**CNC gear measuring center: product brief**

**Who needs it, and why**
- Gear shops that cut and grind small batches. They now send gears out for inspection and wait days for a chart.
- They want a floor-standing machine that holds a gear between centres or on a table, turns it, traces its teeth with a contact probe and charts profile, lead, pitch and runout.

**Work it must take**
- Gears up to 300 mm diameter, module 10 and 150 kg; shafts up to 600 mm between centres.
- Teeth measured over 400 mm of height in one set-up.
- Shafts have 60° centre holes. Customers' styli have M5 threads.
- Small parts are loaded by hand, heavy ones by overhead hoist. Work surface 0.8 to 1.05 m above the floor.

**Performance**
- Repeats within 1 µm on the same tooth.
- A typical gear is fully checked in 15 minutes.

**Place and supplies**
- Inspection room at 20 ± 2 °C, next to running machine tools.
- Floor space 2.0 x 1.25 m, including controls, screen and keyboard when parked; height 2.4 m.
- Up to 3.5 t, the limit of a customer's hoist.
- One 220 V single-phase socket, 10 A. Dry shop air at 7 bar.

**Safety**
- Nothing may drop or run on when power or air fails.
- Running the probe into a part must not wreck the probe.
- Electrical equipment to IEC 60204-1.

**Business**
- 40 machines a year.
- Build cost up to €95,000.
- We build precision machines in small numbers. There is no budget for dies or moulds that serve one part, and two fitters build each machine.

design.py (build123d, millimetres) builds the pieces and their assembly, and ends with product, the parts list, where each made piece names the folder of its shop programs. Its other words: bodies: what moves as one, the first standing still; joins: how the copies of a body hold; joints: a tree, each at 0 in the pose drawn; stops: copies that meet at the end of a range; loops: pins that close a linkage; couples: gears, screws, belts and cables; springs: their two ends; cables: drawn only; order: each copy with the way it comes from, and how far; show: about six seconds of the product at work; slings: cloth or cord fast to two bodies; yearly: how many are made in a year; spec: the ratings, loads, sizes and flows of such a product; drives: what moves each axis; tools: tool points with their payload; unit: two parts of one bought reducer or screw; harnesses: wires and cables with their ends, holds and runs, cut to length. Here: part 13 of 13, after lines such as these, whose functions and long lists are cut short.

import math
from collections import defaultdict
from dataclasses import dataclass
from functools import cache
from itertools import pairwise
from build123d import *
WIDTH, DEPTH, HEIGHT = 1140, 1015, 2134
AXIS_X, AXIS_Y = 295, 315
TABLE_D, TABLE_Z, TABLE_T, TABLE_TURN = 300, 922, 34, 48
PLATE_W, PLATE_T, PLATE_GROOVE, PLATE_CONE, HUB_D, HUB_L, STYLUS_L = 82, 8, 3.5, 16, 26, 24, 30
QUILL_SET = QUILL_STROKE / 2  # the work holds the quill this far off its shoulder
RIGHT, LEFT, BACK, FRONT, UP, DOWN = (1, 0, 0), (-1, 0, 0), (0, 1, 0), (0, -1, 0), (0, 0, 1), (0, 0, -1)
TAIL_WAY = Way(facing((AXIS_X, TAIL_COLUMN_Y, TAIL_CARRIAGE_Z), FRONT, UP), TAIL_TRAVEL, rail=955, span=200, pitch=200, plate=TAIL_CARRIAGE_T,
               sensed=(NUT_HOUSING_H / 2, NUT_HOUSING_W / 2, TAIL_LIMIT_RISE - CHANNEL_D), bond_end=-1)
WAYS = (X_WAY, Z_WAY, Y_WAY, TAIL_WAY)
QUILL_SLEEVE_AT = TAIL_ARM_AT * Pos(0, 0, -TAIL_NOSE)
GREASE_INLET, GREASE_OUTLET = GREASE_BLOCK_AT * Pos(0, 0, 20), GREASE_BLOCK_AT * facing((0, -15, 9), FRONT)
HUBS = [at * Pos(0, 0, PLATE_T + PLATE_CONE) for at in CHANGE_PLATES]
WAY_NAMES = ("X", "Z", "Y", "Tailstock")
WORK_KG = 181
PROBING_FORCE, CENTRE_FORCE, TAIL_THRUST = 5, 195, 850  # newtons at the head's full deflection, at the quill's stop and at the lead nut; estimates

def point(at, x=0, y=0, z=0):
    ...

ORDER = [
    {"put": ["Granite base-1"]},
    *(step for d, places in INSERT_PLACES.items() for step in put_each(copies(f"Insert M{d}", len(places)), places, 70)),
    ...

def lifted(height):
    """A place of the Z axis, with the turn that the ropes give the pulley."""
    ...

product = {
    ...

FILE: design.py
    "drives": [
        *({"joint": f"{name.lower()} axis", "by": [f"{name} magnet track-1", f"{name} motor coil-1"], "rated": way.motor.force, "peak": way.motor.peak, "speed": 100,
           "brake": True} for name, way in zip(WAY_NAMES, WAYS[:3])),
        {"joint": "c axis", "by": ["Torque stator-1", "Torque rotor-1"], "rated": 8.2, "peak": 23, "speed": 120, "brake": False},
        # 1.6 N m on a lead of 4 at an efficiency of 0.34; it has no brake, but the screw locks itself
        {"joint": "tailstock", "by": ["Gear motor-1", "Gear motor shaft-1"], "rated": TAIL_THRUST, "peak": 2 * TAIL_THRUST, "speed": 15, "brake": True},
    ],
    "tools": [{"on": "Table-1", "at": [AXIS_X, AXIS_Y, TABLE_Z], "payload_kg": WORK_KG},
              {"on": "Stylus-1", "at": point(HUBS[0], z=HUB_L + STYLUS_L), "payload_kg": 0.3}],
    "order": ORDER,

    "show": [
        {"move": {"y axis": -57, "x axis": 8, **lifted(-22)}, "seconds": 1},
        {"move": {"x axis": 20, "c axis": 45, "upper centre": 45}, "seconds": 0.8},
        {"move": {"x axis": 8, **lifted(6), "c axis": 60, "upper centre": 60}, "seconds": 0.8},
        {"move": {"y axis": 60, "c axis": 360, "upper centre": 360}, "seconds": 1},
        {"move": {"tailstock": 450, "quill": -QUILL_SET, **lifted(330), "x axis": -80}, "seconds": 1.6},
        {"move": {"x axis": 95, "y axis": -30}, "seconds": 0.8},
        {"move": {"tailstock": 0, "quill": 0, **lifted(0), "x axis": 0, "y axis": 0}, "seconds": 1.6},
    ],
    "spec": {
        "size": [1778, 1092, HEIGHT],
        "grams": 2950000,
        "volts": 220, "watts": 1100,
        "mates": [["X bed-1", "rail bed 25"], ["Measuring column-1", "rail bed 25"], ["Tailstock column-1", "rail bed 25"], ["X carriage-1", "square block 25 table"],
                  ["Tailstock column-1", "BK 15 base"], ["Pulley-1", "housing seat 6004"], ["Console riser-1", "VESA 100"]],
        "work": [*({"drive": f"{name.lower()} axis", "by": "motor", "out": f"{name.lower()} axis", "travel": way.stroke,
                    "newtons": PROBING_FORCE, "rated": way.motor.force} for name, way in zip(WAY_NAMES, WAYS[:3])),
                 {"drive": "tailstock", "by": "motor", "out": "tailstock", "travel": TAIL_WAY.stroke, "newtons": CENTRE_FORCE, "rated": TAIL_THRUST}],
        "loads": [{"on": "Table-1", "newtons": round(9.81 * WORK_KG), "way": list(DOWN), "at": [AXIS_X, AXIS_Y, TABLE_Z]},
                  {"on": "Tailstock arm-1", "newtons": TAIL_THRUST, "way": list(UP), "at": point(QUILL_SLEEVE_AT)}],
        "flows": [{"of": "grease", "bar": 10, "in": point(GREASE_INLET, z=-9), "out": point(GREASE_OUTLET, z=-9), "bore": 2.5}],
    },
}
